Dear design office,

We build catering equipment in small batches and sell it through dealers to family restaurants. They want a food-carrying robot in the figure of a waitress: something guests photograph, but that really does bring dishes to the table. We expect to sell 200 a year.

It carries 5 kg: 3 kg on an upper tray, with room for a 240 mm plate, and 2 kg on a lower one, for a 180 mm bowl up to 100 mm tall. Seated guests must reach both, so put them between 700 and 1,100 mm high. Full trays must stay level within 1 degree, and a hand pressing 100 N on a front edge must not tip the robot. A guest sends it on by touch.

Our dealers already lay one-way loops of magnetic tape, 30 to 50 mm wide, with 125 kHz cards at the tables. Floors are level, with hollows up to 5 mm. Aisles are tight: at most 560 mm wide, 800 mm deep and 1,650 mm tall. Two people lift it over the doorstep, so 55 kg is the limit.

Loaded, it should travel at 0.6 m/s and stop within half a metre for a person standing ahead. Staff walking behind must be able to stop it by hand and then push it aside. It runs at 24 V, averages 50 W and must last an eight-hour shift. It charges overnight from the dealers' 29 V, 3 A charger, whose three-pin M16 plug bridges its third pin to minus.

The works cost should stay under €3,000, with no more than €40,000 for all tooling. We are a metal and plastics shop. We have nobody who lays up glass fibre, and hand finishing is our scarcest labour. Dealers have ordinary hand tools and no lift, so plan repairs for that.

Regards,
Production manager

## Design

**A tall figure on a small base**

Two things pull against each other. The figure is tall and carries its food out in front, while the aisle keeps the base narrow. I set the height at 1,500 mm and the skirt at 504 mm wide. The upper tray's floor is 985 mm up and the lower one's 787 mm. The lower tray's front edge lies 466 mm ahead of the body's axis. From there to the charging socket at the back it is about 722 mm.

The load cases follow. The food's moment about the axis is 9.81 × (3 × 0.283 + 2 × 0.339) = 15 N m. A 100 N hand on the front edge adds 47 N m. I budget 50 kg empty, so 55 kg loaded.

The base has two driven wheels on a common axis, steered by their difference in speed, with castors before and behind. The simplest version fixes the drives rigidly to the chassis. Over a 5 mm hollow the castors would then hold a wheel off the floor and the robot would stop. So each drive hangs in a swing arm under a spring.

The spring has 2 mm wire, a 16 mm mean diameter and 10 coils, which gives 3.9 N/mm. Squeezed from 88 to 75.35 mm it presses with 49 N. It acts 168 mm from the pivot and the wheel 120 mm, so the wheel gets 69 N, and the drive's own weight brings that to about 88 N. In a 5 mm hollow about 50 N remains. The arm lets the wheel drop 7 mm and rise 3 mm, between rubber buffers.

The pivot is 40 mm above the floor and 120 mm behind the axle. Forward thrust therefore takes only a third of itself off the wheel's load.

There are six castors. One wide pair ahead of the drives would be cheaper, but with its wheels trailing it touches only 86 mm ahead of the axle. A second pair, close together under the trays, moves that line to 159 mm. Take the empty robot's centre of gravity as over the axle. What the drive wheels don't carry then holds it down with (491 − 176) × 0.159 = 50 N m. The hand and the food ask 100 × 0.307 + 49 × 0.146 = 38 N m. The rear castors stay down.

**Driving and stopping**

Rolling resistance at 3% is 16 N, and 0.2 m/s² on 55 kg takes 11 N, so I need 27 N. A 42 mm planetary gear motor rated at 2.7 N m gives 36 N at a 150 mm wheel, or 72 N for the pair. Using all of it would ask a friction of 36 / 76 = 0.47 at the polyurethane tread; 27 N asks only 0.16. Its 110 rpm is 0.86 m/s unloaded, and I expect 0.7 m/s at rated torque.

The gearbox shouldn't carry the wheel. Two 6002 bearings in the swing arm do that. If one wheel props half the loaded robot, 270 N acts 21.4 mm outside the outer bearing, and the bearings are 11.9 mm apart. The outer one sees 756 N, well under its static rating of about 2.8 kN.

There is no holding brake, because staff must be able to push the robot. When it stops or loses power, relays put a resistor across each motor. About two seconds later they open the motors' circuits, and the robot can be pushed against the gears' drag. I expect it to halt in about 0.3 m.

Three infrared sensors sit under the upper tray's front. Two look level. The middle one looks 30 degrees down, for chairs and children.

**Keeping the soup level**

I first consider letting the plastic arms carry the trays. At the wrist, a formed ABS arm has about a sixth of the bending stiffness of a 19 mm steel tube, and ABS creeps under a standing load. So the load goes through metal: an aluminium tray frame, then steel palm bars, bent tubes inside the arms, a slit clamp at the shoulders, and a mast.

The mast is 31.75 mm square tube with a 2 mm wall. Under 15 N m it tilts 15,000 × 862 / (210,000 × 33,000) = 0.0019 rad, or 0.11 degrees. A 20 mm tube of the same wall would tilt more than four times as much. The arm tubes add about 0.25 degrees. With a hand on the middle of the edge, each arm takes about 35 N m including the frame's weight, which is 84 MPa in the tube against a yield of 235. At a corner one arm may take up to 65 N m, or 157 MPa; the clamp is meant to hold 70 N m, so it has to be tried there. The clamp lets each arm be levelled before it is tightened.

The shelf, side brackets and top flanges are one folded aluminium sheet. The lower tray rests loose on the shelf's silicone mat and lifts off for washing.

**Shells without lay-up**

Injection tools for a metre-high skirt would swallow the €40,000, and laid-up glass fibre needs people the shop lacks. At 200 a year I form the open shells from ABS sheet on cheap moulds. That asks for draft, 2.5 degrees at the seam, and accepts that a 7 mm sheet thins to about 4.25 mm on the skirt. Torso and head are closed shapes, so they are rotomoulded nylon with a 3 mm wall. Crisp details that such a moulding can't give, such as the speaker grille and the waist patches, are printed nylon and bonded on.

The skeleton is laser-cut steel: a 6.35 mm chassis plate and two 3 mm decks on turned pillars. The thick plate takes M6 threads directly. Swing arms are milled aluminium; axles, pins and guides are turned.

The skirt splits at the sides. Strips bonded inside the front half lap the seam, so the rear half unscrews. A hatch in the back reaches the main fuse and the main board.

**Power and leads**

A shift takes 50 W × 8 h = 400 Wh. Two 12 V, 20 Ah lead-acid batteries hold 480 Wh nominal. Worn to 80%, a pair rated over twenty hours would hold only 384 Wh. So I take traction batteries of the same size, rated at 20 Ah over two hours, at about 7 kg each. Lithium would save several kilograms, but it costs more, and here 14 kg low in the base is useful ballast. The cost aim settles it. At 3 A, 20 Ah goes back in about seven hours, plus the slow finish.

Motor leads rise in a bow with about 30 mm of slack for the suspension. Leads for head, stop button and right arm climb the outside of the mast. Plugs at the shoulder, in the neck and behind the hatch let those assemblies come away. Rubber grommets guard the steel edges.

**Building and mending it**

The base goes together first, with the drives fitted from below. The mast follows, then the front skirt, and the torso is lowered over the shoulder clamp. The arms slide in from the sides and are tightened through the open neck. Upper tray, head, batteries and rear skirt follow, then the hatch, the lower tray and the scarf.

A drive comes out downward once the rear skirt is off, its leads are unplugged, and its stop plate and pivot pin are out. For that the batteries and the lower tray come off too, and two people lay the robot on its back, padded under the chassis and, 100 mm thick, under the shoulders, so that the head stays clear of the floor. To reach the batteries, a dealer removes the hatch's four screws, one plug, and two waist and four hem screws. That is slow, but a battery door would be another formed panel to fit and paint.

**Against the brief**

- Size: met, at 1,500 mm tall, 504 wide and about 722 deep.
- Mass: not shown. I estimate 50 kg as drawn, close under the limit, and the changes below take it up to the limit, so weigh the first one and trim its ballast to stay within 55 kg. Handholds for the doorstep, fixed to the chassis, have to be worked out too.
- Trays: heights met at 985 and 787 mm. The flat floors, about 324 × 266 and 276 × 206 mm, take the plate and bowl, and the bowl clears the hands.
- Payload of 5 kg, level within 1 degree: missed over hollows. With the front castors 5 mm down, the robot tilts by 5 / 339 rad = 0.85 degrees. The tubes bend by about 0.35 degrees; the clamp, the decks and the tray frame come on top, and are to be tested. The new stance must also set the castors further apart fore and aft.
- 100 N on the edge: met by calculation. I estimate that the rear castors lift at 140 N, so guests still mustn't lean there. But the loose lower tray itself tips over its mat's front: the hand's 100 × 0.032 = 3.2 N m beats the full tray's 22 × 0.095 = 2.1 N m. It needs a catch on the shelf.
- Hollows of 5 mm: met under the drive wheels, with 7 mm of drop. With castors in the hollows it is to be tested, as a drive wheel has only 3 mm of rise before it props the body. A propped wheel still drives, and a longer rise would let the figure lean further sideways, so the bump posts stay.
- 0.6 m/s, and stopping within half a metre: to be tested.
- Eight hours at 24 V and 50 W: to be tested; an ageing battery will use up the margin. Worn to 80%, the traction batteries must still give 400 Wh, so check that a new pair gives 400 / 0.8 = 500 Wh over eight hours.
- Tape and cards: to be tested, as both sensors read from 39 mm above the floor, close under a steel plate.
- Charger: the plug fits, low at the back. A full charge overnight is to be timed, as the blocking diode takes up to 0.7 V of the 29; if it falls short, fit a diode with less drop. The plug's bridge keeps the motor relay off while it charges.
- Touch control: met, by a box beside the right hand.
- Hand stop: met, by a raised latching button between the shoulder blades. It isn't an emergency stop to ISO 13850.
- Pushing it aside: missed. The push has to be low and along the wheels, or castors lift. Rolling takes 16 N and the gears' drag about 25 N, while at hip height, 0.9 m up, (50 − 7) / 0.9 = 48 N lifts the rear castors. So a grip on the back must sit at 0.7 m, where that takes 61 N, fixed to the frame but unscrewed before the rear skirt comes off. How its feet pass the hatch and the leads to reach the mast has to be worked out.
- No lay-up: met. Hand finishing: not costed; the painted shells and the arms' bonded seams still need it.
- Repairs with hand tools and no lift: met for batteries and boards, with the robot standing. For a drive it would have to stand about 160 mm up on blocks and could topple onto the mechanic, so it lies padded on its back instead, batteries out, which is to be tested.
- Works cost and tooling: not costed; both must be priced against €3,000 and €40,000. Formed shells, laser-cut plate and lead-acid batteries serve them.

The weakest point is a sideways push, and there the design misses. I estimate that 36 N at the shoulder lifts the far castors of the empty robot, and 68 N overturns it. The narrow skirt is the price of the aisle. Drive wheels and castors must move out by the 28 mm a side that 560 mm allows, and low ballast use up the 55 kg. That widens the effective half base from 68 × 1.174 / 491 = 0.163 m to 0.191 m, but 540 × 0.191 / 1.174 = 88 N still overturns it, so the figure must also get shorter, until a 100 N hand can't. That puts the shoulder at about 540 × 0.191 / 100 = 1.03 m, just over the upper tray, so torso, arms and trays have to be worked out anew.

Low obstacles are missed too. There is no bumper and no low or rear sensor, so a bag close in front goes unseen, and the robot may only drive forward. Distance sensors low across the skirt's front must see a bag or a crawling child beyond the halting distance. Their number, height and tilt have to be worked out, so that they cover the skirt's width and don't take the floor for an obstacle.

It mustn't be left on a ramp. Only the gears' drag would hold it there. The restaurants' floors are level, so a warning label under the stop button is enough.

The model that follows doesn't have the new stance, the low sensors, the grip, the handholds or the tray's catch yet. These five hold up its release, and so do the costing and all the tests above, those of the batteries and the drive repair included.

design.py (build123d, millimetres) builds the pieces and their assembly, and ends with product, the parts list, where each made piece names the folder of its shop programs. Its other words: bodies: what moves as one, the first standing still; joins: how the copies of a body hold; joints: a tree, each at 0 in the pose drawn; stops: copies that meet at the end of a range; rolls: how it runs on the floor; springs: their two ends; cables: drawn only; order: each copy with the way it comes from, and how far; show: about six seconds of the product at work; along: threaded on before the wire is fixed; in_place: wound, tied or threaded where it sits; carries: the load of its use; yearly: how many are made in a year; spec: the ratings, loads, sizes and flows of such a product; drives: what moves each axis; tools: tool points with their payload. Part 1 of 4:

FILE: design.py
"""Waitress-shaped food carrier: a tape-guided, two-wheel base under a mannequin's shell. It faces -y; its left is +x."""
import functools
import math
from bisect import bisect
from itertools import accumulate

from build123d import *


# ---------------------------------------------------------------- shells
SKIRT_WALL, ROTO_WALL, ARM_WALL, VISOR_WALL = 4.25, 3, 2.5, 2
SKIRT_SHEET = 7  # the skirt's wall is the mean that the deep draw leaves of it; the hem keeps about 3.1
BOND, SEAM = 0.2, 0.08  # a lap joint's glue line; what a formed half stands back from its seam
DRAFT = 2.5  # of formed halves, at their seam
HEM_Z, WAIST_Z, NECK_Z = 25, 972, 1276
RIVET_HOLE, RIVET_HEAD, RIVET_HEAD_T, RIVET_L = 6, 9, 1, 10  # M4 rivet nuts in the torso's floor
SKIRT_TOP = WAIST_Z + BOND - RIVET_HEAD_T  # level with the waist plate, on which the rivet nuts' heads stand
WAIST_PLAY, WAIST_WAY, TORSO_WAY = 0.7, (-34, 22), (110, 96)  # round the waist plate, its grommet, the opening in the torso's floor
TORSO_SCREWS = [(s * 66, y) for y in (-38, 22) for s in (1, -1)]
WAIST_SCREWS = [(s * 34, -58) for s in (1, -1)]  # of the skirt's front half, from below
TONGUE_W, TONGUE_Y, TONGUE_Z, TONGUE_RELIEF = 50, 47, 908, 3.5  # bent down from the waist plate: its rear face and its tip
TONGUE_SCREWS = [(s * 13, 917) for s in (1, -1)]  # of the rear half: level, and in plain view when the hatch is off
LEDGE_W, LEDGE_T, LEDGE_EDGE, LEDGE_WALL, LEDGE_FOOT_Z, APRON_RIB = 104, 4.5, 8, 3, 953, (11, 3)  # the flanges that they hold
NECK_Y, NECK_R, NECK_BORE, NECK_DEPTH = 22, 36, 67, 26
# z, half width, depth in front, depth behind; the first and last rows are trimmed off
SKIRT = [(-10, 245, 247, 247), (HEM_Z, 248, 250, 250), (80, 252, 254, 254), (145, 252, 254, 254), (250, 245, 248, 248), (400, 223, 227, 227), (560, 189, 194, 194),
         (700, 154, 159, 159), (795, 129, 133, 135), (865, 111, 113, 114), (900, 102, 102, 96), (935, 96, 92, 78), (WAIST_Z, 93, 85, 69), (1005, 92, 82, 66)]
# z, half width, front y, back y, fullness of the front (2 is an ellipse), narrowing toward the front; waist and neck are trimmed
TORSO = [(935, 95, -88, 72, 2.1, 0), (WAIST_Z, 97, -89, 73, 2.2, 0), (1010, 102, -91, 74, 2.7, 0.06), (1050, 110, -96, 78, 3.5, 0.15), (1100, 120, -102, 85, 4.4, 0.19),
         (1138, 127, -106, 89, 5, 0.19), (1156, 129, -104, 90, 5, 0.18), (1172, 130, -93, 90, 4.4, 0.15), (1195, 130, -75, 89, 3.5, 0.09),
         (1211, 126, -61, 86, 2.8, 0.03), (1227, 104, -47, 81, 2.2, 0), (1241, 72, -33, 73, 2, 0), (1251, 47, -21, 64, 2, 0),
         *[(z, NECK_R, NECK_Y - NECK_R, NECK_Y + NECK_R, 2, 0) for z in (1262, 1310)]]
HEAD = [*[(z, NECK_R, NECK_Y - NECK_R, NECK_Y + NECK_R, 2, 0) for z in (1240, 1292)],
        (1303, 38, -26, 64, 2, 0.06), (1316, 45, -45, 74, 2, 0.14), (1345, 63, -56, 94, 2, 0.12), (1380, 78, -63, 110, 2.1, 0.04)]
CROWN = (1410, 83, -66, 116, 2.1, 0)  # the head's widest row
HEIGHT = 1500
# Visor: x, z and radius at each corner of its left half
VISOR = [(0, 1425, 120), (73, 1439, 21), (70, 1391, 55), (36, 1351, 100), (0, 1329, 32)]
VISOR_LEDGE, VISOR_PLAY = 8, 0.8  # the ledge behind it, and what it is trimmed short of the moulded recess
# Rear hatch: half width at the foot and the top, z of both, radius at both
HATCH = (125, 68, 475, 938, 25, 55)
HATCH_GAP, HATCH_LAP = 1, 12
HATCH_WAY = [(114, 502, 15), (71, 855, 10), (46, 855, 8), (46, 930, 30)]  # x, z and radius of the opening in the frame behind it
HATCH_SCREWS = [(s * x, z) for x, z in ((64, 878), (85, 488)) for s in (1, -1)]
SEAM_STRIP_W, SEAM_STRIP_T, SEAM_LEAN, SEAM_ENDS = 30, 2, 10.5, (45, 905)  # its chord's lean
FRONT_ANGLES, REAR_ANGLES = (-29, 0, 29), (116, 148, 212, 244)  # of the hem's brackets, from straight ahead; the rear ones take their lower screw only
HEM_ANGLES = FRONT_ANGLES + REAR_ANGLES
HEM_SCREW_Z, HEM_SCREW_L, HEM_HOLE, HEM_HEAD, HEM_SUNK = (102, 132), 16, 5.5, 10.4, 0.15  # M5, ISO 7046
HEM_PAD, HEM_PAD_T, HEM_PAD_BOND = (24, 54), 4, 0.32  # bonded behind the countersinks, which are 2.6 deep, so that the screws clamp 7 of wall
POWER_Z, START_Z, STOP_Z, SOCKET_Z, SPEAKER_Z = 852, 814, 1178, 100, 922
BUTTON_HOLE, SOCKET_HOLE = 22.225, 16.5  # a 7/8 inch drill for the 22 mm buttons
BUTTON_TRAVEL = 3  # the stop button's cap stands so far over its bezel, so that a flat hand works it
RAMP_LABEL, RAMP_LABEL_Z = (56, 28, 0.5), 1140  # under the stop button, between the scarf's tails
BELLY_W, BELLY_Z, BELLY_T = 108, 877, 2.4
SPEAKER_WAY, SPEAKER_SET, SPEAKER_PITCH = 58, 10, 42
PATCH_ANGLE, PATCH_T = 55, 2
PATCH = [(-43, 1021), (-30, 1001), (-5, 995), (25, 1003), (50, 1021), (66, 1044)]  # lower edge, round the waist
NECK_SCREW_Z = (1269, 1282)  # under the scarf
SCARF_T, SCARF_FOLD = 1.6, 1  # the cloth, and what its upper layer stands over the lower
SCARF = [(1124, 118, -108, 94, 4.2, 0.16), (1150, 119, -106, 96, 4, 0.14), (1178, 120, -99, 97, 3.6, 0.12), (1198, 122, -84, 96, 3.2, 0.08), (1214, 124, -75, 92, 2.8, 0.03), (1232, 108, -66, 87, 2.3, 0), (1248, 92, -58, 78, 2.1, 0),
         (1264, 72, -48, 70, 2, 0), (1276, 53, -40, 66, 2, 0), (1284, 52, -30, 68, 2, 0), (1293, 47, -31, 68, 2, 0), (1301, 39.5, -25, 64.5, 2, 0.05)]

# ---------------------------------------------------------------- arms and trays
CHASSIS_T, BRACKET_T, DECK_T, SHEET_T, FRAME_T = 6.35, 4.76, 3.04, 1.52, 2.28  # stock sheet
TRAY_RIM, TRAY_SLOPE, TRAY_R = 8, 40, 28
UPPER_TRAY, UPPER_TRAY_Y, TRAY_FLOOR_Z = (368, 310, 14, 3.8), -283, 985  # width, depth, height inside, wall
LOWER_TRAY, LOWER_TRAY_Y = (324, 254, 16, 2.85), -339
MAT = (260, 190, 1)  # keeps the loose tray from sliding
TRAY_SCREW_X, TRAY_SCREW_Y, TRAY_SCREW_L, TRAY_HEAD = 122, (-296, -360), 8, 9.4  # M4, ISO 7046
CARRIER_Z = TRAY_FLOOR_Z - UPPER_TRAY[3]  # its top
FRAME_TOP, FRAME_Z, FRAME_X, FRAME_FLANGE_X, FRAME_R = CARRIER_Z - DECK_T, 781, 169, 106, 2.5
FRAME_FOOT_Y, FRAME_HEAD_Y = (-452, -205), (-372, -205)
FRAME_FRONT = [(-452, 806, 8), (-326, 822, 55), (-336, 945, 40), (-372, 964, 6)]  # y, z, radius, from the foot up
FRAME_REAR = [(-205, 964, 10), (-221, 880, 200), (-205, 800, 10)]
FRAME_WINDOW = [(-231, 806, 13), (-322, 806, 13), (-266, 950, 14)]
CARRIER_X, CARRIER_Y, CARRIER_LIP, CARRIER_WINDOW = 154, (-392, -280), 14, (204, 66)
CARRIER_SCREW_X, FRAME_HOLE, FRAME_HEAD_WAY = 145, 7, 13  # the frame floats 1 each way on its M5 screws, whose heads lie in the carrier
RANGER_X, RANGER_DROP, RANGER_PITCH, RANGER_TAB, RANGER_LEAD = (-116, 0, 116), 6, 37, 48, 7  # the drop is along the tab, from its bend
RANGER_DIP = (0, 30, 0)  # the middle one looks down, at children and chairs
TOUCH_SIZE, TOUCH_AT, TOUCH_PITCH = (86, 50, 20), (-257, 948), 60
TOUCH_ROW_Z, TOUCH_SOCKETS, TOUCH_SOCKET_D = 928.5, {"arm": -247, "rangers": -267}, 10  # screws and sockets lie in one row below the hand
PALM_W, PALM_T, PALM_L, PALM_HOLES, PALM_TAP = 19.05, 31.75, 82, (33, 65), 12
CORE_D, CORE_WALL, CORE_BEND, CORE_Z, CORE_CHAMFER = 19.05, 2, 30, 953.4, 0.5
SHOULDER = Vector(170, 0, 1174)
ELBOW = Vector(158, -50, CORE_Z)
PALM = Vector(TRAY_SCREW_X, sum(TRAY_SCREW_Y) / 2, CORE_Z)
FOREARM = (PALM - ELBOW).normalized()
WRIST = PALM - FOREARM * sum(PALM_HOLES) / 2  # where tube and palm bar meet
# The shoulder block clamps each core with 70 N m; the rated load and 150 N on a tray's front edge ask 45 N m
BLOCK_L, BLOCK_W, BLOCK_H, BLOCK_TOP, BLOCK_BORE, BLOCK_SLIT, BLOCK_LEAD_IN = 84, 41.275, 38.1, 14.5, 19.2, 2, 0.8  # the top is measured from the bore
BLOCK_TAP, BLOCK_DRILL, STOP_PIN = 31.5, 33.5, (6, 24)
CLAMP_SCREWS, CORE_BOLT, CORE_BOLT_D = [(12, 17), (26, 17)], (14, 0), 7  # the cross bolt leaves the arm 2 degrees each way, to level the tray
ARM_LEAD_D, ARM_LEAD_Z = 11, SHOULDER.Z - 17  # way through the right shoulder for the arm's lead with its connector
# In the arm's plane, from the shoulder: front edge, back edge, height outward and inward, fullness
ARM = [(-35, 8, 35, -8, 33, 32, 2), (-47, -50, 21, -65, 32, 31, 2), (-57, -118, 1, -131, 29.7, 29.7, 2), (-68, -179, -14, -191, 28, 27, 2), (-72, -192, -22, -227, 28, 27, 2),
       (-78, -200, -38, -251, 28, 27, 2), (-87, -204, -66, -260, 27, 27, 2), (-102, -205, -102, -259, 27, 27, 2), (-160, -202, -160, -251, 24, 24, 2),
       (-215, -200, -215, -242, 21, 21, 2), (-262, -202, -262, -241, 31, 28, 2.2), (-305, -203, -305, -240, 36, 35, 2.4), (-348, -204, -348, -237, 33, 33, 2.4)]
SHOULDER_DOME, FINGER_DOME = 39, 40
PALM_OPENING = (-376, -234, -212)  # from, to, and its floor, in the arm's plane; under the tray
FORMERS, FORMER_T = (2, 9), 4  # rows of ARM that they stand at
FORMER_RIMS = [(26.55, -0.4), (18, 0.35)]  # radius, and the arm's middle off the core's
BOSS_R, BOSS_HOLE, BOSS_PLAY = 25, 25, 0.6  # the torso stands on its waist, and the spigots only steady it

# ---------------------------------------------------------------- base, all of it
CHASSIS_R, CHASSIS_Z = 243, 70
CHASSIS_TOP = CHASSIS_Z + CHASSIS_T
LEAD_IN, UNDER_TAP = 0.4, 4  # chamfer of seats and shafts; drilled depth below a thread
PILLAR_L, PILLAR_AF, PILLAR_STUD, PILLAR_TAP, PILLAR_RELIEF = 100, 15.875, 16, 20, (6.2, 2.65)
PILLARS = [(s * 115, y) for y in (-95, 85) for s in (1, -1)]
MIDDLE_Z = CHASSIS_TOP + PILLAR_L
MIDDLE_TOP = MIDDLE_Z + DECK_T
TOP_Z = MIDDLE_TOP + PILLAR_L
TOP_TOP = TOP_Z + DECK_T
# A pair under the trays, a wide pair just ahead of the drives, and a rear pair; none runs on the tape. Their wheels swing 3 or more clear of hem, forks and drive wheels
CASTORS = [(s * x, y) for x, y in ((55, -182), (153, -109), (105, 157)) for s in (1, -1)]
WHEEL_D, WHEEL_W = 150, 30
AXLE_Z, MOTOR_X = WHEEL_D / 2, 148
# Along the axle, outward from the gearbox's face
FLANGE_D, FLANGE_T, FLANGE_SPIGOT, COVER_PCD, COVER_BORE = 58, 13, 1.5, 48, 27
SPIGOT_D, PILOT_D, FLANGE_WAY, MOTOR_SCREW_A = 31.96, 25.05, 21.4, 6
SWING_T = 22.6
BEARING_D, BEARING_BORE, BEARING_W, BEARING_RING = 32, 15, 9, 20.4  # 6002-2RS
BEARING_FLOAT = 0.2  # of the outer rings, between flange and cover
BEARING_A = (FLANGE_T + FLANGE_SPIGOT + BEARING_FLOAT, FLANGE_T + SWING_T - BEARING_W)
HUB_A, HUB_L, TREAD_A = FLANGE_T + SWING_T, 25, 37.5
COLLAR_A, COLLAR_D, SOCKET_D, SOCKET_DEPTH, AXLE_TAP = 3, 20, 8.02, 20, 13
SET_SCREW_D, SET_SCREW_A, SET_SCREW_WAY = 6, 9.5, 4.5  # holds about 16 N m on the gearbox's flat
AXLE_END = HUB_A + HUB_L - 0.5
KEY_W, KEY_L, KEYWAY_L, KEY_DEPTH, KEY_A = 5, 16, 16.2, 3, 46  # DIN 6885 A
SWING_X = MOTOR_X + FLANGE_T + SWING_T / 2
PIVOT_Y, PIVOT_Z, PIVOT_D, EYE_R, BUSH_D = 120, 40, 8, 14, 12  # low and far behind: thrust takes only a third of itself off a wheel's load, and braking adds as much
SWING_TOP, SWING_KNEE_Y, NOSE_Y, NOSE_Z = AXLE_Z + FLANGE_D / 2, 96, -62, 83.7
SWING_RANGE = (-3.5, 1.5)  # a wheel drops 7.3 into a dip, and after 3.1 of rise it props the body
FORK_W, FORK_H, FORK_WALL, FORK_Y, FORK_BOLT_Y = 34.925, 44.45, 4, (100, 140), (109, 131)  # under the chassis: a drive comes out downward when its pin is drawn
FORK_DOWELS, DOWEL, DOWEL_PLAY = [(9, 135), (-9, 105)], (4, 10), 0.1  # they set the wheel's toe within 0.2 degrees
STOP_PLATE, STOP_PLATE_X, STOP_PLATE_SCREWS = (54, 24), 155, (-20, -7)
SPRING_Y, SPRING_D, SPRING_WIRE, SPRING_COILS, SPRING_FREE, SPRING_SEAT, SEAT_D = -48, 18, 2, 10, 88, 3, 18.5
SPRING_L = MIDDLE_Z - SWING_TOP + SPRING_SEAT
GUIDE_D, GUIDE_L, GUIDE_SEAT, GUIDE_TIP, GUIDE_TAP = 12.7, 45, 12, 7.5, 14
POST_Y, POST_L, BUFFER_Y = -12, 65.8, -55  # bump stop and droop stop
BRACKET_W, BRACKET_FOOT, BRACKET_BOLT, BRACKET_SLOT, BRACKET_TOP = 20, 38, 25, (12.6, 6.6), 142  # set out to the skirt, 3 either way
BATTERY, BATTERY_MID = (181, 77, 167), 120
BATTERY_Y = [BATTERY_MID + s * BATTERY[1] / 2 for s in (-1, 1)]
CRADLE_IN, CRADLE_H, CRADLE_SIDE, CRADLE_TAB, CRADLE_L = (184, 157), 28, 130, 90, 190
CRADLE_SCREWS = [(s * 70, BATTERY_MID + t * 88) for s in (1, -1) for t in (1, -1)]
STRAP_W, STRAP_X, STRAP_SCREW_X, STRAP_END = 30, 94, 103, 109
PAD, PAD_X = (20, 30, 4), 78  # 6 mm foam as the strap squeezes it
SPACER_L = 15
FLOOR_SENSOR_T, GUIDE_BAR, CARD_READER = 16, (180, 28, -98, 164), (96, 56, 70, 82)  # length, width, y, screw pitch
MAST_W, MAST_WALL, FOOT_W, FOOT_PITCH = 31.75, 2, 124, 100
MAST_Z = (TOP_TOP + CHASSIS_T, SHOULDER.Z + BLOCK_TOP - BLOCK_H)
WAIST_PLATE_Z = SKIRT_TOP - DECK_T
PANEL_W, PANEL_Z, PANEL_Y, PANEL_WAY = 186, (505, 815), MAST_W / 2 + SHEET_T, (32, 700)  # faces the hatch; places on it are as seen from there
RAIL_Z, RAIL_L, RAIL_PITCH, RAIL_H = 620, 120, 90, 7.5
CABLE_D, DRIVE_LEAD_D, MOTOR_WIRE_D = 3.4, 4.6, 2.2  # signal leads of up to six and of ten cores; 0.75 mm2 wire
TIE_BEHIND, TIES_AHEAD = 868, (350, 480)  # where leads are tied to the mast
GROMMET_HOLE, GROMMET_BORE, GROMMET_FLANGE = 20, 15, 25  # a four-way XH or a two-way VH plug passes
CHASSIS_WAY, MIDDLE_WAYS = (0, -58), [(32, 0), (-32, 0)]
RING_D, RING_Z, RING_BORE, RING_WEB, RING_WAY = 66.6, (1257, 1291), 56, 5, 18
EYE_POST_W, EYE_POST_Y, EYE_POST_SCREW = 36, -2, (11, 13)
# Boards: size, screw pitch, centre; plugs from the board's centre
BOARD_T, STANDOFF_L, EYE_STANDOFF_L = 1.6, 10, 25
BOARD_Z = MIDDLE_Z + STANDOFF_L
MAIN_BOARD, MAIN_PITCH, MAIN_PROPS, MAIN_AT = (150, 76), (140, 66), [(0, 19), (0, -19)], (0, 768)
MAIN_PLUGS = {"switch": (-44, 30), "start": (-26, 30), "eyes": (-9, 30), "stop": (7, 30), "arm": (28, 30), "charger": (46, 30), "radio": (-62, 16), "voice": (62, 16),
              "power": (-56, -29), "relay": (-44, -30), "left drive": (-24, -30), "guide": (-2, -30), "card": (12, -30), "right drive": (34, -30), "program": (55, -30)}
DRIVER_BOARD, DRIVER_PITCH, DRIVER_AT = (62, 76), (52, 66), [(161, 94), (-161, 94)]
DRIVER_PLUGS = {"signal": (0, -30), "motor": (8, 31), "encoder": (-10, 31), "power": (-18, 0)}
EYE_INSET, EYE_PITCH, EYE_Z, EYE_SCREW_Z = 15, 20, 1396, 1372  # the board is the visor's heart, so much smaller; its plug is at EYE_Z
EYE_DOTS, EYE_DOT_PITCH, EYE_CORNER = [(3, 4, 5, 6), (2, 3, 4, 5, 6, 7), (1, 2, 7, 8), (1, 8, 9), (0, 8, 9)], 3.7, (47, 1407.5)  # an eye's lamps by row, from its outer top corner
MODULE, MODULE_PITCH, MODULE_AT = (52, 36, 16), 62, {"voice": (53, 528), "radio": (-53, 528)}
RAIL_X, RAIL_STOP_X = {"fuse": 36, "charge": 18, "breaker": 0, "relay": -18, "minus": -36}, 49
RAIL_UNIT = (40, 24)  # half height, and the terminals' distance from the rail
# Bought units
MOTOR_D, MOTOR_GEAR, MOTOR_CAN, MOTOR_ENCODER, MOTOR_OUTLET = 42, 50, 67, 14, (6, 25)  # its leads leave so far to each side of the can's end, and from the axis
MOTOR_SHAFT, MOTOR_OUT, MOTOR_BOSS, MOTOR_PCD, MOTOR_DEEP = 8, 22, 25, 32, 8
CLINCH = {3: (4.2, 6.3, 1.5), 5: (6.4, 8.7, 2)}  # self-clinching nuts: hole, body, height
CASTOR_D, CASTOR_PITCH, CASTOR_TRAIL, CASTOR_HUB, CASTOR_T = 50, 48, 23, 25, 2
BATTERY_POST, POST_TAP, POST_COVER = (77, 27, 161), 10, (22, 20, 12, 2)  # the cover's size and floor
CONNECTOR, CONNECTOR_NOSE, CONNECTOR_POLE = (36, 48, 16), 15, 8  # one half of a battery connector; how deep the other goes in
CONNECTOR_AT, CONNECTOR_HOLES = [(-24, 68), (24, 68)], (6, 25)  # the sockets' closed ends on the top deck, and their screws from there
INLINE_D, INLINE_L, INLINE_NOSE = 9, 24, (6, 8)  # each half of a moulded-on cable connector; the plug's nose
INLINE_AT = {"Shoulder": ((-88, SHOULDER.Y, ARM_LEAD_Z), (-1, 0, 0)), "Neck": ((0, NECK_Y + 2, 1250), (0, 0, 1)), "Charge lead": ((-88, 110, 540), (0, 0, -1))}  # where the halves meet, and the plug's side


# ================================================================ sculpting
def even(rows, count, sizes=4):
    """Rows at even steps, on curves that pass through the given ones and never overshoot them."""
    steps = [math.dist(a[:sizes], b[:sizes]) for a, b in zip(rows, rows[1:])]
    rates = [[(v - u) / h for u, v in zip(a, b)] for a, b, h in zip(rows, rows[1:], steps)]
    slopes = [rates[0], *([2 * p * q / (p + q) if p * q > 0 else 0 for p, q in zip(a, b)] for a, b in zip(rates, rates[1:])), rates[-1]]
    out = []
    for i in range(count):
        s, k = i * sum(steps) / (count - 1), 0
        while k < len(steps) - 1 and s > steps[k]:
            s, k = s - steps[k], k + 1
        t, h = s / steps[k], steps[k]
        out.append([(1 + 2 * t) * (1 - t) ** 2 * a + t * (1 - t) ** 2 * h * p + t * t * (3 - 2 * t) * b + t * t * (t - 1) * h * q
                    for a, b, p, q in zip(rows[k], rows[k + 1], slopes[k], slopes[k + 1])])
    return out


def spaced(fine, count):
    """count + 1 points at even steps along a fine line of points."""
    run = [0, *accumulate(math.dist(a, b) for a, b in zip(fine, fine[1:]))]
    spots = [(min(bisect(run, s := run[-1] * k / count), len(run) - 1) - 1, s) for k in range(count + 1)]
    return [[a + (b - a) * (s - run[i]) / (run[i + 1] - run[i]) for a, b in zip(fine[i], fine[i + 1])] for i, s in spots]


def ring(z, half, front, back, full, taper, count=36):
    """A level section, from the middle of the back round by the left."""
    fine = []
    for k in range(721):
        c, s = math.cos(k * math.pi / 360), math.sin(k * math.pi / 360)
        n = full if c < 0 else 2 + (full - 2) / 4
        r = (abs(c) ** n + abs(s) ** n) ** (-1 / n)
        fine.append((half * r * s * (1 - taper * (r * c) ** 2 * (c < 0)), (front + back) / 2 + (back - front) / 2 * r * c))
    return [Vector(x, y, z) for x, y in spaced(fine, count)[:-1]]


def arch(a, b, rise, full=2, count=14):
    """Half a section, from a over rise to b, leaning in by the draft."""
    half, high, fine = (b - a).length / 2, rise.length, []
    for k in range(361):
        c, s = math.cos(k * math.pi / 360), math.sin(k * math.pi / 360)
        r = (abs(c) ** full + abs(s) ** full) ** (-1 / full)
        fine.append((-r * c * (half - math.tan(math.radians(DRAFT)) * high * r * s), high * r * s))
    return [(a + b) / 2 + (b - a) * (u / half / 2) + rise * (v / high) for u, v in spaced(fine, count)]


def inward(grid, wall, closed):
    """The sections moved into the body by a wall; the end sections stay flat."""
    if not wall:
        return grid
    last, n, out = len(grid) - 1, len(grid[0]), []
    for i, row in enumerate(grid):
        middle, moved = sum(row, Vector()) / n, []
        for j, p in enumerate(row):
            across = row[(j + 1) % n] - row[j - 1] if closed else row[min(j + 1, n - 1)] - row[max(j - 1, 0)]
            normal = across.cross(grid[min(i + 1, last)][j] - grid[max(i - 1, 0)][j]).normalized()
            moved.append(p + normal * math.copysign(1, normal.dot(middle - p)) * wall)
        if i in (0, last):
            axis = (row[n // 3] - row[0]).cross(row[2 * n // 3] - row[0]).normalized()
            level = sum(p.dot(axis) for p in moved) / n
            moved = [p + axis * (level - p.dot(axis)) for p in moved]
        out.append(moved)
    return out


def whole_body(grid, wall=0):
    """A smooth solid through closed sections."""
    return Solid.make_loft([Wire([Edge.make_spline(r, periodic=True, parameters=list(range(len(r) + 1)))]) for r in inward(grid, wall, True)])


def half_body(grid, up, wall=0, foot=0):
    """A smooth solid through arches that stand on a plane through the origin; foot carries its sides on below that plane."""
    wires = []
    for row in inward(grid, wall, False):
        rise = (row[len(row) // 2] - (row[0] + row[-1]) / 2).normalized()
        a, b = (p - rise * (p.dot(up) / rise.dot(up)) for p in (row[0], row[-1]))
        lean = (b - a).normalized() * math.tan(math.radians(DRAFT))
        step = (row[2] - row[1]).length
        curve = Edge.make_spline([a, *row[1:-1], b], [(lean + rise) * step, (lean - rise) * step], parameters=list(range(len(row))), scale=False)
        corners = [b, b + (lean - rise) * foot, a - (lean + rise) * foot, a] if foot else [b, a]
        wires.append(Wire([curve, *(Edge.make_line(p, q) for p, q in zip(corners, corners[1:]))]))
    return Solid.make_loft(wires)


DOME = (0.2, 0.4, 0.6, 0.75, 0.87, 0.95, 0.995)  # steps along a rounded end


@functools.cache
def skirt_skin(side, wall=0, foot=0):
    """The front (-1) or rear (1) half of the skirt, or the room inside a wall."""
    grid = [arch(Vector(-half, 0, z), Vector(half, 0, z), Vector(0, rear if side > 0 else -front, 0)) for z, half, front, rear in even(SKIRT, 40)]
    return half_body(grid, Vector(0, side, 0), wall, foot)


@functools.cache
def torso_skin(wall=0):
    """The torso's outside, or the room inside a wall."""
    ends = max(wall, 0)
    return whole_body([ring(*r) for r in even(TORSO, 52)], wall) & slab(z=(WAIST_Z + BOND + ends, NECK_Z - ends))


@functools.cache
def head_skin(wall=0):
    z, half, front, back, full, _ = CROWN
    y, crown = (front + back) / 2, []
    for t in (*DOME[:-1], 0.985, 0.999):
        f = math.sqrt(1 - t * t)
        crown.append((z + (HEIGHT - z) * t / 0.999, half * f, y + (front - y) * f, y + (back - y) * f, 2 + (full - 2) * f, 0))
    return whole_body([ring(*r, count=28) for r in even([*HEAD, CROWN, *crown], 52)], wall) & slab(z=(NECK_Z + BOND + max(wall, 0), HEIGHT + 10))


@functools.cache
def arm_skin(side, wall=0, foot=0):
    """The outer (1) or inner (-1) half of the left arm, on the arm's plane."""
    def dome(row, towards, depth):
        a, b = Vector(*row[:2]), Vector(*row[2:4])
        mid, axis = (a + b) / 2, Vector((b - a).Y, -(b - a).X).normalized()
        axis *= math.copysign(depth, axis.dot(mid - Vector(*towards[:2])))
        ends = [(mid + axis * t, math.sqrt(1 - t * t)) for t in DOME]
        return [((c + (a - mid) * f).X, (c + (a - mid) * f).Y, (c + (b - mid) * f).X, (c + (b - mid) * f).Y, row[4] * f, row[5] * f, row[6]) for c, f in ends]

    rows = [*dome(ARM[0], ARM[1], SHOULDER_DOME)[::-1], *ARM, *dome(ARM[-1], ARM[-2], FINGER_DOME)]
    grid = [arch(Vector(*r[:2]), Vector(*r[2:4]), Vector(0, 0, r[4] if side > 0 else -r[5]), r[6], 10) for r in even(rows, 72, 5)]
    return half_body(grid, Vector(0, 0, side), wall, foot)


def hand(v, side):
    """A point or direction of the left side (1), or its mirror image on the right (-1)."""
    return Vector(side * v.X, v.Y, v.Z)


def arm_plane(side):
    """Through shoulder, elbow and palm, with z pointing outward."""
    out = (PALM - ELBOW).cross(ELBOW - SHOULDER).normalized()
    back = Vector(0, 1, 0) - out * out.Y
    return Plane(hand(SHOULDER, side), x_dir=hand(back, side) * side, z_dir=hand(out, side))


def seat(skin, start, way):
    """The plane that touches a skin where a ray from outside meets it; z points out, x lies level."""
    point, normal = min(skin.find_intersection_points(Axis(start, way)), key=lambda hit: (hit[0] - Vector(start)).length)
    normal *= -math.copysign(1, normal.dot(Vector(way)))
    return Plane(point, x_dir=Vector(0, 0, 1).cross(normal), z_dir=normal)


@functools.cache
def on_skirt(side, x, z):
    return seat(skirt_skin(side), (x, side * 400, z), (0, -side, 0))


@functools.cache
def hem_seat(angle):
    """Outside of the skirt, midway between a pair of hem screws, with z level."""
    out = Vector(math.sin(math.radians(angle)), -math.cos(math.radians(angle)), 0)
    at = seat(skirt_skin(1 if out.Y > 0 else -1), out * 400 + Vector(0, 0, sum(HEM_SCREW_Z) / 2), -out)
    return Plane(at.origin, x_dir=at.x_dir, z_dir=at.x_dir.cross(Vector(0, 0, 1)))


def hem_screws(angles):
    return [hem_seat(a).location * Pos(0, z - sum(HEM_SCREW_Z) / 2, -HEM_SUNK) for a in angles for z in HEM_SCREW_Z[:1 + (a in FRONT_ANGLES)]]


def pad_seat(angle):
    """A hem pad's inner face, on which the bracket bears."""
    return hem_seat(angle).offset(-SKIRT_WALL - HEM_PAD_BOND - HEM_PAD_T)


def bracket_place(angle):
    """On the chassis, under the bracket's outer face; y points inward."""
    at = pad_seat(angle)
    return Plane((at.origin.X, at.origin.Y, CHASSIS_TOP), x_dir=at.x_dir, z_dir=(0, 0, 1)).location


def hatch_screws():
    return [on_skirt(1, x, z).location for x, z in HATCH_SCREWS]


@functools.cache
def stop_seat():
    return seat(torso_skin(), (0.01, 400, STOP_Z), (0, -1, 0))


def neck_screws(z):
    return [Plane((s * (NECK_R + 0.05), NECK_Y, z), z_dir=(s, 0, 0)).location for s in (1, -1)]


# ================================================================ sketches and features used more than once
LOW, HIGH = (Align.CENTER, Align.CENTER, Align.MIN), (Align.CENTER, Align.CENTER, Align.MAX)


def rounded(corners):
    """A flat outline through corners (x, y, radius)."""
    with BuildSketch(mode=Mode.PRIVATE) as outline:
        with BuildLine():
            Polyline(*[c[:2] for c in corners], close=True)
        make_face()
        for x, y, r in corners:
            if r:
                fillet(outline.vertices().sort_by_distance((x, y, 0))[0], r)
    face = outline.face()
    return face if face.normal_at().Z > 0 else -face


def both_halves(corners):
    """The corners of a left half, followed by their mirror images."""
    return [*corners, *[(-x, y, r) for x, y, r in corners[::-1] if x]]


def hatch_way():
    return rounded(both_halves(HATCH_WAY))


def hatch_outline(grow=0):
    foot, top, z0, z1, r0, r1 = HATCH
    return rounded(both_halves([(foot + grow, z0 - grow, r0 + grow), (top + grow, z1 + grow, r1 + grow)]))


def visor_outline(grow=0):
    face = rounded(both_halves(VISOR))
    return Face(face.outer_wire().offset_2d(grow)) if grow else face


def prism(outline, start, end, plane=Plane.XZ):
    """An outline drawn on a plane, from start to end along its normal (on XZ: toward the front)."""
    return Solid.extrude(plane.offset(start) * outline, plane.z_dir * (end - start))


def slab(x=(-500, 500), y=(-500, 500), z=(-100, 1600)):
    return Solid.make_box(x[1] - x[0], y[1] - y[0], z[1] - z[0], Plane((x[0], y[0], z[0])))


def folded(points, t, r):
    """The section of a bent sheet, from the corners of its middle line."""
    with BuildSketch(mode=Mode.PRIVATE) as section:
        with BuildLine():
            FilletPolyline(*points, radius=r + t / 2)
        trace(line_width=t)
    return section.sketch


def turned(*points):
    """Half a section (radius, z), to revolve about z."""
    return Face(Wire.make_polygon([(r, 0, z) for r, z in points]))


def bores(places, d, depth=12, above=6):
    return [place * Solid.make_cylinder(d / 2, depth + above, Plane.XY.offset(-depth)) for place in places]


def countersinks(places, d, head, depth=10):
    tool = Solid.revolve(turned((0, -depth), (d / 2, -depth), (d / 2, (d - head) / 2), (head / 2, 0), (head / 2, 2), (0, 2)), 360, Axis.Z)
    return [place * tool for place in places]


def blind(places, d, depth, core=None, drilled=None):
    """Blind holes with the drill's point; a tapped one is d wide to depth, and core wide on to drilled."""
    core, drilled = core or d, drilled or depth
    steps = [(d / 2, -depth), (core / 2, -depth)] if drilled > depth else []
    tool = Solid.revolve(turned((0, 1), (d / 2, 1), *steps, (core / 2, -drilled), (0, -drilled - 0.3 * core)), 360, Axis.Z)
    return [place * tool for place in places]


def grid(pitch, centre=(0, 0)):
    return [(centre[0] + s * pitch[0] / 2, centre[1] + t * pitch[1] / 2) for s in (1, -1) for t in (1, -1)]


def polar(d, count=4, start=45):
    return [(d / 2 * math.cos(a), d / 2 * math.sin(a)) for a in (math.radians(start + 360 * k / count) for k in range(count))]


# ================================================================ shells
def make_front_skirt():
    with BuildPart() as skirt:
        add(skirt_skin(-1))
        add(skirt_skin(-1, SKIRT_WALL, 1), mode=Mode.SUBTRACT)
        add(slab(y=(-300, -SEAM), z=(HEM_Z, SKIRT_TOP)), mode=Mode.INTERSECT)
        add(prism(speaker_way(), 20, 200), mode=Mode.SUBTRACT)
        add(bores([on_skirt(-1, 0, z).location for z in (POWER_Z, START_Z)], BUTTON_HOLE), mode=Mode.SUBTRACT)
        add(countersinks(hem_screws(FRONT_ANGLES), HEM_HOLE, HEM_HEAD), mode=Mode.SUBTRACT)
    return skirt.part


def speaker_way():
    return rounded([(x, z, 6) for x, z in (grid((SPEAKER_WAY, SPEAKER_WAY), (0, SPEAKER_Z))[k] for k in (0, 1, 3, 2))])


def make_rear_skirt():
    with BuildPart() as skirt:
        add(skirt_skin(1))
        add(skirt_skin(1, SKIRT_WALL, 1), mode=Mode.SUBTRACT)
        add(slab(y=(SEAM, 300), z=(HEM_Z, SKIRT_TOP)), mode=Mode.INTERSECT)
        add(prism(hatch_outline(grow=HATCH_GAP), -300, -20), mode=Mode.SUBTRACT)
        add(bores([on_skirt(1, 0, SOCKET_Z).location], SOCKET_HOLE), mode=Mode.SUBTRACT)
        add(countersinks(hem_screws(REAR_ANGLES), HEM_HOLE, HEM_HEAD), mode=Mode.SUBTRACT)
    return skirt.part


def hem_pad():
    return oblong(HEM_PAD, 4), HEM_PAD_T, {HEM_HOLE: [(0, z - sum(HEM_SCREW_Z) / 2) for z in HEM_SCREW_Z]}


def make_hatch():
    with BuildPart() as hatch:
        add(skirt_skin(1))
        add(skirt_skin(1, SKIRT_WALL, 1), mode=Mode.SUBTRACT)
        add(prism(hatch_outline(), -300, -20), mode=Mode.INTERSECT)
        add(bores(hatch_screws(), 4.5), mode=Mode.SUBTRACT)
    return hatch.part


def make_hatch_frame():
    """Bonded behind the opening: a ledge for the hatch, with four brass inserts"""
    with BuildPart() as frame:
        add(skirt_skin(1, SKIRT_WALL + BOND))
        add(skirt_skin(1, 2 * SKIRT_WALL + BOND, 1), mode=Mode.SUBTRACT)
        add(prism(hatch_outline(grow=HATCH_LAP), -300, -20), mode=Mode.INTERSECT)
        add(prism(hatch_way(), -310, -10), mode=Mode.SUBTRACT)
        add(bores(hatch_screws(), 5, 14), mode=Mode.SUBTRACT)
    return frame.part


def seam_skin(wall, wide):
    """A band along the skirt's left seam, a wall inside the skin, that follows the flanks to both sides."""
    rows, grid = even(SKIRT, 40), []
    for k, (z, half, front, rear) in enumerate(rows):
        before, after = rows[max(k - 1, 0)], rows[min(k + 1, len(rows) - 1)]
        x, edge = half - wall * math.hypot(1, (after[1] - before[1]) / (after[0] - before[0])), SEAM_STRIP_W / 2
        ahead, behind = (edge * math.tan(math.radians(DRAFT)) + half * (1 - math.sqrt(1 - (edge / (d - wall)) ** 2)) for d in (front, rear))
        flank = [Vector(x - (ahead if y < 0 else behind) * (y / edge) ** 2 - 0.25, y, z) for y in (-wide, -wide / 2, 0, wide / 2, wide)]
        corners = [flank[-1], Vector(50, wide + 0.1 * (flank[-1].X - 50), z), Vector(50, -wide - 0.1 * (flank[0].X - 50), z), flank[0]]
        grid.append(Wire([Edge.make_spline(flank), *(Edge.make_line(p, q) for p, q in zip(corners, corners[1:]))]))
    return Solid.make_loft(grid)


@functools.cache
def make_left_seam_strip():
    """Laps the seam between the skirt's halves from inside"""
    with BuildPart() as strip:
        add(seam_skin(SKIRT_WALL, SEAM_STRIP_W / 2 + 3))
        add(Rot(0, -SEAM_LEAN, 0) * slab(y=(-SEAM_STRIP_W / 2, SEAM_STRIP_W / 2), z=SEAM_ENDS), mode=Mode.INTERSECT)
        add(seam_skin(SKIRT_WALL + SEAM_STRIP_T, SEAM_STRIP_W / 2 + 5), mode=Mode.SUBTRACT)
        add(slab(x=(0, 70)), mode=Mode.SUBTRACT)
    return strip.part


def make_right_seam_strip():
    return make_left_seam_strip().mirror(Plane.YZ)


def make_belly_plate():
    """The torso's tongue, with the speaker's grille and bosses; apart from the rotomoulding, which can't carry bosses"""
    at = on_skirt(-1, 0, SPEAKER_Z)
    with BuildPart() as plate:
        add(prism(rounded(both_halves([(BELLY_W / 2, SKIRT_TOP, 0), (BELLY_W / 2 - 8, BELLY_Z, 40)])), 30, 200))
        add(skirt_skin(-1, -BOND - BELLY_T), mode=Mode.INTERSECT)
        add(skirt_skin(-1, -BOND), mode=Mode.SUBTRACT)
        with BuildPart(mode=Mode.PRIVATE) as bosses:
            with BuildSketch(at.offset(-SPEAKER_SET)):
                Circle(25.5)
                with Locations(*grid((SPEAKER_PITCH, SPEAKER_PITCH))):
                    Circle(4.5)
                Circle(23.5, mode=Mode.SUBTRACT)
            extrude(amount=SPEAKER_SET + 5)
            add(skirt_skin(-1, -BOND - BELLY_T / 2), mode=Mode.INTERSECT)
        add(bosses.part)
        add(bores([at.location * Pos(x, y, -SPEAKER_SET) for x, y in grid((SPEAKER_PITCH, SPEAKER_PITCH))], 2.3, 1, 6.2), mode=Mode.SUBTRACT)
        add(bores([at.location * Pos(x, y) for x, y in [(0, 0), *polar(14, 6, 0), *polar(27, 12, 15), *polar(40, 16, 0)]], 3.5, 5), mode=Mode.SUBTRACT)
    return plate.part


def tongue_screws(out=0):
    return [Plane((x, TONGUE_Y + out, z), z_dir=(0, 1, 0)).location for x, z in TONGUE_SCREWS]


def make_waist_flange(side):
    """Bonded in the top of the skirt's front (-1) or rear (1) half; it lies under the waist plate, and the rear one's apron on the plate's tongue"""
    edge, under = TONGUE_Y if side > 0 else WAIST_SCREWS[0][1] + LEDGE_EDGE, WAIST_PLATE_Z - LEDGE_T
    with BuildPart() as flange:
        add(slab(x=(-LEDGE_W / 2, LEDGE_W / 2), y=sorted((edge, side * 150)), z=(LEDGE_FOOT_Z, WAIST_PLATE_Z)))
        add(skirt_skin(side, SKIRT_WALL + BOND / 2, 1), mode=Mode.INTERSECT)
        add(skirt_skin(side, SKIRT_WALL + BOND + LEDGE_WALL, 1) & slab(z=(LEDGE_FOOT_Z - 1, under)), mode=Mode.SUBTRACT)
        if side < 0:
            add(bores([Pos(x, y, WAIST_PLATE_Z) for x, y in WAIST_SCREWS], 5, LEDGE_T + 1), mode=Mode.SUBTRACT)
        else:
            back, (high, thick) = edge + LEDGE_T, APRON_RIB
            add(slab(x=(-TONGUE_W / 2, TONGUE_W / 2), y=(edge, back), z=(TONGUE_Z, under)))
            for x in (-TONGUE_W / 2, TONGUE_W / 2 - thick):
                add(prism(rounded([(back, TONGUE_Z, 0), (back + high, under, 0), (back, under, 0)]), x, x + thick, Plane.YZ))
            add(bores(tongue_screws(), 5), mode=Mode.SUBTRACT)
    return flange.part


def waist_way():
    return oblong(TORSO_WAY, 40, (0, 2))


def rivet_nuts():
    return [Pos(x, y, WAIST_Z + BOND) * Rot(180, 0, 0) for x, y in TORSO_SCREWS]


def arm_lead_way(x):
    return Plane((-x, SHOULDER.Y, ARM_LEAD_Z), z_dir=(-1, 0, 0)).location


def make_torso():
    with BuildPart() as torso:
        add(torso_skin())
        add(torso_skin(ROTO_WALL), mode=Mode.SUBTRACT)
        add(prism(waist_way(), WAIST_Z - 1, WAIST_Z + 6, Plane.XY), mode=Mode.SUBTRACT)
        add(bores(rivet_nuts(), RIVET_HOLE, ROTO_WALL + 1), mode=Mode.SUBTRACT)
        add(bores([Pos(0, NECK_Y, NECK_Z)], NECK_BORE, NECK_DEPTH), mode=Mode.SUBTRACT)
        add(bores([Plane(hand(SHOULDER, s), z_dir=(s, 0, 0)).location for s in (1, -1)], BOSS_HOLE, 55), mode=Mode.SUBTRACT)
        add(bores([arm_lead_way(SHOULDER.X)], ARM_LEAD_D, 55), mode=Mode.SUBTRACT)
        add(bores([stop_seat().location], BUTTON_HOLE), mode=Mode.SUBTRACT)
        add(bores(neck_screws(NECK_SCREW_Z[0]), 4.5, 6), mode=Mode.SUBTRACT)
    return torso.part


@functools.cache
def make_left_waist_patch():
    """A raised pad whose crisp edge a rotomould can't give: bonded on"""
    a = math.radians(PATCH_ANGLE)
    with BuildPart() as patch:
        with BuildSketch(Plane((0, 0, 0), x_dir=(math.cos(a), math.sin(a), 0), z_dir=(math.sin(a), -math.cos(a), 0)).offset(40)) as outline:
            with BuildLine():
                Spline(*PATCH)
                ThreePointArc(PATCH[-1], (10, 1028), PATCH[0])
            make_face()
            fillet(outline.vertices(), 2.5)
        extrude(amount=120)
        add(torso_skin(-BOND - PATCH_T), mode=Mode.INTERSECT)
        add(torso_skin(-BOND), mode=Mode.SUBTRACT)
    return patch.part


def make_right_waist_patch():
    return make_left_waist_patch().mirror(Plane.YZ)


def make_ramp_label():
    """Warns against leaving the robot on a ramp, where only the gears' drag would hold it"""
    with BuildPart() as label:
        add(prism(oblong(RAMP_LABEL[:2], 3, (0, RAMP_LABEL_Z)), -200, -40))
        add(torso_skin(-BOND - RAMP_LABEL[2]), mode=Mode.INTERSECT)
        add(torso_skin(-BOND), mode=Mode.SUBTRACT)
    return label.part


def head_moulding():
    """The head's outside, with the recess for the visor."""
    return head_skin() - (prism(visor_outline(BOND), -10, 120) - head_skin(VISOR_WALL + BOND))


def ledge_back():
    """The sloping step that the recess leaves inside the head, where the melt runs round its edge."""
    edge, apex, count = visor_outline(BOND).outer_wire(), Vector(0, NECK_Y, CROWN[0]), 48
    seats = [seat(head_skin(VISOR_WALL + BOND), ((edge @ (k / count)).X, -200, (edge @ (k / count)).Y), (0, 1, 0)) for k in range(count)]
    foot, top = [], []
    for k, at in enumerate(seats):
        out = (seats[(k + 1) % count].origin - seats[k - 1].origin).cross(at.z_dir).normalized()
        out *= math.copysign(ROTO_WALL, out.dot(at.origin - Vector(0, -60, EYE_Z)))
        foot.append(at.origin + out * 1.28)
        top.append(at.origin - out * 0.1 - at.z_dir * 1.4 * ROTO_WALL)
    rims = [[Vector(p.X, -100, p.Z) for p in foot], foot, top, [apex + (p - apex) * (10 / (apex - p).Y) for p in top]]
    return Solid.make_loft([Wire([Edge.make_spline(rim, periodic=True, parameters=list(range(count + 1)))]) for rim in rims], ruled=True)


def make_head():
    with BuildPart() as head:
        add(head_moulding())
        room = head_skin(ROTO_WALL) - (ledge_back() - head_skin(VISOR_WALL + BOND + ROTO_WALL))
        add(room, mode=Mode.SUBTRACT)
        add(prism(visor_outline(-VISOR_LEDGE), -10, 120), mode=Mode.SUBTRACT)
        add(bores([Pos(0, NECK_Y, NECK_Z)], NECK_BORE, 1, NECK_DEPTH), mode=Mode.SUBTRACT)
        add(bores(neck_screws(NECK_SCREW_Z[1]), 4.5, 6), mode=Mode.SUBTRACT)
    return head.part


def make_visor():
    with BuildPart() as visor:
        add(prism(visor_outline(-VISOR_PLAY), -10, 120))
        add(head_skin(), mode=Mode.INTERSECT)
        add(head_skin(VISOR_WALL), mode=Mode.SUBTRACT)
    return visor.part


def palm_opening():
    start, end, floor = PALM_OPENING
    return rounded([(start, floor, 6), (end, floor, 6), (end, floor + 25, 0), (start, floor + 25, 0)])


def shoulder_hole():
    """Along the core's shoulder leg, in the left arm's plane."""
    return arm_plane(1).location.inverse() * Plane(SHOULDER - Vector(30, 0, 0), z_dir=(-1, 0, 0)).location


@functools.cache
def make_left_arm_shell(half):
    """The outer (1) or inner (-1) half of an arm with its shoulder and hand."""
    with BuildPart() as shell:
        add(arm_skin(half))
        add(arm_skin(half, ARM_WALL, 1), mode=Mode.SUBTRACT)
        add(prism(palm_opening(), -50, 50, Plane.XY), mode=Mode.SUBTRACT)
        if half < 0:
            add(bores([shoulder_hole()], BOSS_HOLE), mode=Mode.SUBTRACT)
    return shell.part


def lead_hole():
    """In the right arm's plane."""
    return arm_plane(-1).location.inverse() * Plane((32 - SHOULDER.X, SHOULDER.Y, ARM_LEAD_Z), z_dir=(1, 0, 0)).location


def make_right_arm_shell(half):
    with BuildPart() as shell:
        add(make_left_arm_shell(half).mirror(Plane.YZ))
        if half < 0:
            add(bores([lead_hole()], ARM_LEAD_D), mode=Mode.SUBTRACT)
    return shell.part

@functools.cache
def make_left_shoulder_boss():
    """Saddled on torso and arm; its spigot centres the arm's shell on the core."""
    along = Plane((0, SHOULDER.Y, SHOULDER.Z), x_dir=(0, 0, 1), z_dir=(1, 0, 0))
    with BuildPart() as boss:
        with BuildSketch(Plane.XZ.offset(-SHOULDER.Y)):
            with Locations((0, SHOULDER.Z)):
                add(rounded([(115, 0, 0), (115, BOSS_R + 5, 0), (128, BOSS_R + 4, 6), (134, BOSS_R, 9), (146, BOSS_R + 1, 9), (165, BOSS_R + 4, 0), (165, 0, 0)]))
        revolve(axis=Axis(SHOULDER, (1, 0, 0)))
        add(torso_skin(-BOND), mode=Mode.SUBTRACT)
        add(arm_plane(1).location * arm_skin(-1, -BOND, 8), mode=Mode.SUBTRACT)
        with BuildSketch(along.offset(110)):
            Circle(BOSS_R - 3)
            Circle(BOSS_HOLE / 2 + 1, mode=Mode.SUBTRACT)
        extrude(amount=25, mode=Mode.SUBTRACT)  # cored out from the torso's side
        with BuildSketch(along.offset(124)):
            Circle(BOSS_HOLE / 2 - BOSS_PLAY)
        extrude(amount=12)
        with BuildSketch(along.offset(136)):
            Circle(BOSS_HOLE / 2 - BOND)
        extrude(amount=7)
        add(bores([along.offset(137).location], CORE_D + 0.3, 20, 0) + bores([along.offset(137).location], CORE_D + 1.6, 0, 20), mode=Mode.SUBTRACT)
    return boss.part


def make_right_shoulder_boss():
    with BuildPart() as boss:
        add(make_left_shoulder_boss().mirror(Plane.YZ))
        add(bores([arm_lead_way(SHOULDER.X)], ARM_LEAD_D, 55), mode=Mode.SUBTRACT)
    return boss.part


def make_former(row):
    """A C that clips on the core and carries both halves of the arm"""
    radius, off = FORMER_RIMS[FORMERS.index(row)]
    with BuildPart() as former:
        with BuildSketch():
            with Locations((off, 0)):
                Circle(radius)
            Circle(CORE_D / 2 + 0.1, mode=Mode.SUBTRACT)
            Rectangle(CORE_D + 0.1, 40, align=(Align.CENTER, Align.MIN), mode=Mode.SUBTRACT)
        extrude(amount=FORMER_T)
    return former.part


def former_place(row, side):
    a, b = (SHOULDER, ELBOW) if row == FORMERS[0] else (ELBOW, PALM)
    near = arm_plane(1).from_local_coords(((ARM[row][0] + ARM[row][2]) / 2, (ARM[row][1] + ARM[row][3]) / 2, 0))
    way = (b - a).normalized()
    at = a + way * ((near - a).dot(way) - side * FORMER_T / 2)
    return Plane(hand(at, side), x_dir=hand(way.cross(arm_plane(1).z_dir), side), z_dir=hand(way, side) * side).location


def make_scarf():
    rings = [ring(*r, count=48) for r in even(SCARF, 25)]
    last = len(rings) - 1

    def draped(out, longer=0):
        return whole_body([[p + Vector(p.X, p.Y - NECK_Y, 0).normalized() * (out + 1.5 * (1 + math.sin(j * math.pi / 3 + i / 3)) * math.sin(math.pi * i / last)) + Vector(0, 0, longer * ((i == last) - (i == 0)))
                            for j, p in enumerate(r)] for i, r in enumerate(rings)])

    bib = rounded([(106, 1236, 4), (14, 1182, 3), (0, 1190, 0), (-14, 1184, 3), (-106, 1236, 4), (-106, 1310, 0), (106, 1310, 0)])
    lower = rounded([(-14, 1180, 0), (120, 1170, 0), (120, 1268, 0), (110, 1268, 0)])
    tails = rounded(both_halves([(0, 1274, 0), (20, 1228, 20), (26, 1172, 60), (50, 1130, 2), (64, 1178, 60), (54, 1232, 20), (16, 1274, 0), (90, 1274, 0), (90, 1310, 0), (0, 1310, 0)]))
    flank = rounded([(-130, 1170, 0), (0, 1170, 0), (8, 1232, 0), (50, 1274, 0), (50, 1310, 0), (-130, 1310, 0)])
    with BuildPart() as scarf:
        add(draped(SCARF_FOLD))
        add(draped(-SCARF_T, 0.5), mode=Mode.SUBTRACT)
        add((prism(bib, -60, 130) & prism(flank, -130, 130, Plane.YZ)) + prism(tails, -130, -45), mode=Mode.INTERSECT)
        add(prism(lower, -44, 130) - draped(0, 0.5), mode=Mode.SUBTRACT)
        with Locations((0, NECK_Y + 54, 1283)):
            Sphere(11)  # the knot
    return scarf.part


# ================================================================ trays and their frame
def tray_outline(size):
    return rounded([(x, y, TRAY_R) for x, y in (grid(size[:2])[k] for k in (0, 1, 3, 2))])


def tray_body(size, wall):
    """The dish's inside (wall 0) or its outside, under a flat plate at the rim; the floor's top is z = 0."""
    w, d, h, _ = size
    inset = TRAY_RIM - wall * math.tan(math.radians(45 - TRAY_SLOPE / 2))
    with BuildPart(mode=Mode.PRIVATE) as dish:
        with BuildSketch(Plane.XY.offset(h - wall)):
            RectangleRounded(w - 2 * inset, d - 2 * inset, TRAY_R - inset + 4)
        extrude(amount=-h, taper=TRAY_SLOPE)
        fillet(dish.edges().group_by(Axis.Z)[0], 5 + wall)
        with Locations((0, 0, h - wall)):
            Box(w + 40, d + 40, 10, align=LOW)
        fillet([e for e in dish.edges().filter_by_position(Axis.Z, h - wall - 0.01, h - wall + 0.01) if abs(e.center().X) < w / 2 and abs(e.center().Y) < d / 2], 5 - wall)
    return dish.part


def tray_screws():
    return [(s * TRAY_SCREW_X, y) for s in (1, -1) for y in TRAY_SCREW_Y]


def carrier_screws():
    return [(s * CARRIER_SCREW_X, y) for s in (1, -1) for y in TRAY_SCREW_Y]


def frame_screws():
    return [tuple((palm_place(s) * Pos(x, 0)).position)[:2] for s in (1, -1) for x in PALM_HOLES]


def make_tray(size, screws=()):
    with BuildPart() as tray:
        add(tray_body(size, size[3]))
        add(tray_body(size, 0), mode=Mode.SUBTRACT)
        add(prism(tray_outline(size), -10, 30, Plane.XY), mode=Mode.INTERSECT)
        if screws:
            add(countersinks([Pos(x, y - UPPER_TRAY_Y) for x, y in screws], 4.5, TRAY_HEAD), mode=Mode.SUBTRACT)
    return tray.part


FRAME_LINE = [(s * x, z) for s, points in ((1, 1), (-1, -1)) for x, z in
              [(FRAME_FLANGE_X, FRAME_TOP - FRAME_T / 2), (FRAME_X - FRAME_T / 2, FRAME_TOP - FRAME_T / 2), (FRAME_X - FRAME_T / 2, FRAME_Z + FRAME_T / 2)][::points]]
TOUCH_HOLES = [*[(TOUCH_AT[0] + s * TOUCH_PITCH / 2, TOUCH_ROW_Z, 3.4) for s in (-1, 1)], *[(y, TOUCH_ROW_Z, TOUCH_SOCKET_D + 0.8) for y in TOUCH_SOCKETS.values()]]


def frame_holes():
    """In the top flanges: for the hands' screws, the carrier's, and the tips of the tray's."""
    return {FRAME_HOLE: frame_screws(), 4.5: carrier_screws(), 6: tray_screws()}


def frame_side(low=FRAME_Z - 1, high=FRAME_TOP + 1):
    """A waisted side bracket with its window, seen from the left."""
    with BuildSketch(mode=Mode.PRIVATE) as side:
        add(rounded([(FRAME_FOOT_Y[0], low, 0), *FRAME_FRONT, (FRAME_HEAD_Y[0], high, 0), (FRAME_HEAD_Y[1], high, 0), *FRAME_REAR, (FRAME_FOOT_Y[1], low, 0)]))
        add(rounded(FRAME_WINDOW), mode=Mode.SUBTRACT)
    return side.face()


def make_tray_frame():
    """Shelf, both side brackets and their top flanges, folded from one sheet."""
    with BuildPart() as frame:
        with BuildSketch(Plane.XZ):
            add(folded(FRAME_LINE, FRAME_T, FRAME_R))
        extrude(amount=500)
        add(prism(frame_side(), -200, 200, Plane.YZ), mode=Mode.INTERSECT)
        for d, places in frame_holes().items():
            add(bores([Pos(x, y, FRAME_TOP) for x, y in places], d), mode=Mode.SUBTRACT)
        for y, z, d in TOUCH_HOLES:  # on the right only
            add(bores([Plane((-FRAME_X, y, z), z_dir=(-1, 0, 0)).location], d, 4), mode=Mode.SUBTRACT)
    return frame.part


CARRIER_EDGE = CARRIER_Y[0] + 10  # between the tabs


def tab_line(dip):
    """The middle line of a ranger's tab; all three begin to bend at the same place."""
    level, reach = CARRIER_Z - DECK_T / 2, 1.5 * DECK_T * math.tan(math.radians(45 + dip / 2))
    corner = Vector(CARRIER_Y[0] + 2 * DECK_T - reach, level)
    tip = corner + Vector(0, -reach - CARRIER_LIP).rotate(Axis.Z, dip)
    return [(CARRIER_EDGE, level), (corner.X, corner.Y), (tip.X, tip.Y)]


def ranger_places():
    return [Pos(x, *tab_line(dip)[-1]) * Rot(90 + dip, 0, 0) * Pos(0, CARRIER_LIP - RANGER_DROP, DECK_T / 2) for x, dip in zip(RANGER_X, RANGER_DIP)]


def ranger_screws():
    return [place * Pos(s * RANGER_PITCH / 2, 0) for place in ranger_places() for s in (1, -1)]


def carrier_floor():
    with BuildSketch(mode=Mode.PRIVATE) as floor:
        add(rounded(both_halves([(CARRIER_X, CARRIER_EDGE, 0), (CARRIER_X, CARRIER_Y[1], 8)])))
        with Locations((0, (CARRIER_EDGE + CARRIER_Y[1]) / 2)):
            RectangleRounded(*CARRIER_WINDOW, 10, mode=Mode.SUBTRACT)
        with Locations(*frame_screws()):
            Circle(FRAME_HEAD_WAY / 2, mode=Mode.SUBTRACT)
    return floor.face()


def make_tray_carrier():
    """Ties the frame's flanges together, and has the threads for the upper tray; three tabs carry the rangers."""
    with BuildPart() as carrier:
        extrude(Plane.XY.offset(CARRIER_Z) * carrier_floor(), DECK_T, dir=(0, 0, -1))
        for x, dip in zip(RANGER_X, RANGER_DIP):
            with BuildSketch(Plane.YZ.offset(x)):
                add(folded(tab_line(dip), DECK_T, DECK_T))
            extrude(amount=RANGER_TAB / 2, both=True)
        add(bores([Pos(x, y, CARRIER_Z) for x, y in tray_screws() + carrier_screws()], 4), mode=Mode.SUBTRACT)  # M4
        add(bores(ranger_screws(), 3, DECK_T + 1), mode=Mode.SUBTRACT)  # M3
        add(bores(ranger_places(), RANGER_LEAD, DECK_T + 1), mode=Mode.SUBTRACT)
    return carrier.part


# ================================================================ skeleton, all of it
def core_path(side=1):
    return [hand(p, side) for p in (Vector(STOP_PIN[0] / 2, SHOULDER.Y, SHOULDER.Z), SHOULDER, ELBOW, WRIST)]


def core_bolt(side):
    return Pos(side * CORE_BOLT[0], SHOULDER.Y, SHOULDER.Z + CORE_D / 2)


def make_arm_core(side=1):
    """Bent tube from the shoulder block to the wrist; a cross bolt keeps it in its clamp."""
    points = core_path(side)
    with BuildPart() as core:
        with BuildLine() as line:
            FilletPolyline(*points, radius=CORE_BEND)
        with BuildSketch(Plane(points[0], z_dir=points[1] - points[0])):
            Circle(CORE_D / 2)
            Circle(CORE_D / 2 - CORE_WALL, mode=Mode.SUBTRACT)
        sweep(path=line.wire())
        chamfer([end.outer_wire().edge() for end in core.faces().filter_by(GeomType.PLANE)], CORE_CHAMFER)
        add(bores([core_bolt(side)], CORE_BOLT_D, CORE_D + 1), mode=Mode.SUBTRACT)
    return core.part


def palm_place(side):
    """On the palm bar's top, which carries the tray frame's flange."""
    return Plane((side * WRIST.X, WRIST.Y, FRAME_TOP - FRAME_T), x_dir=hand(FOREARM, side), z_dir=(0, 0, 1)).location
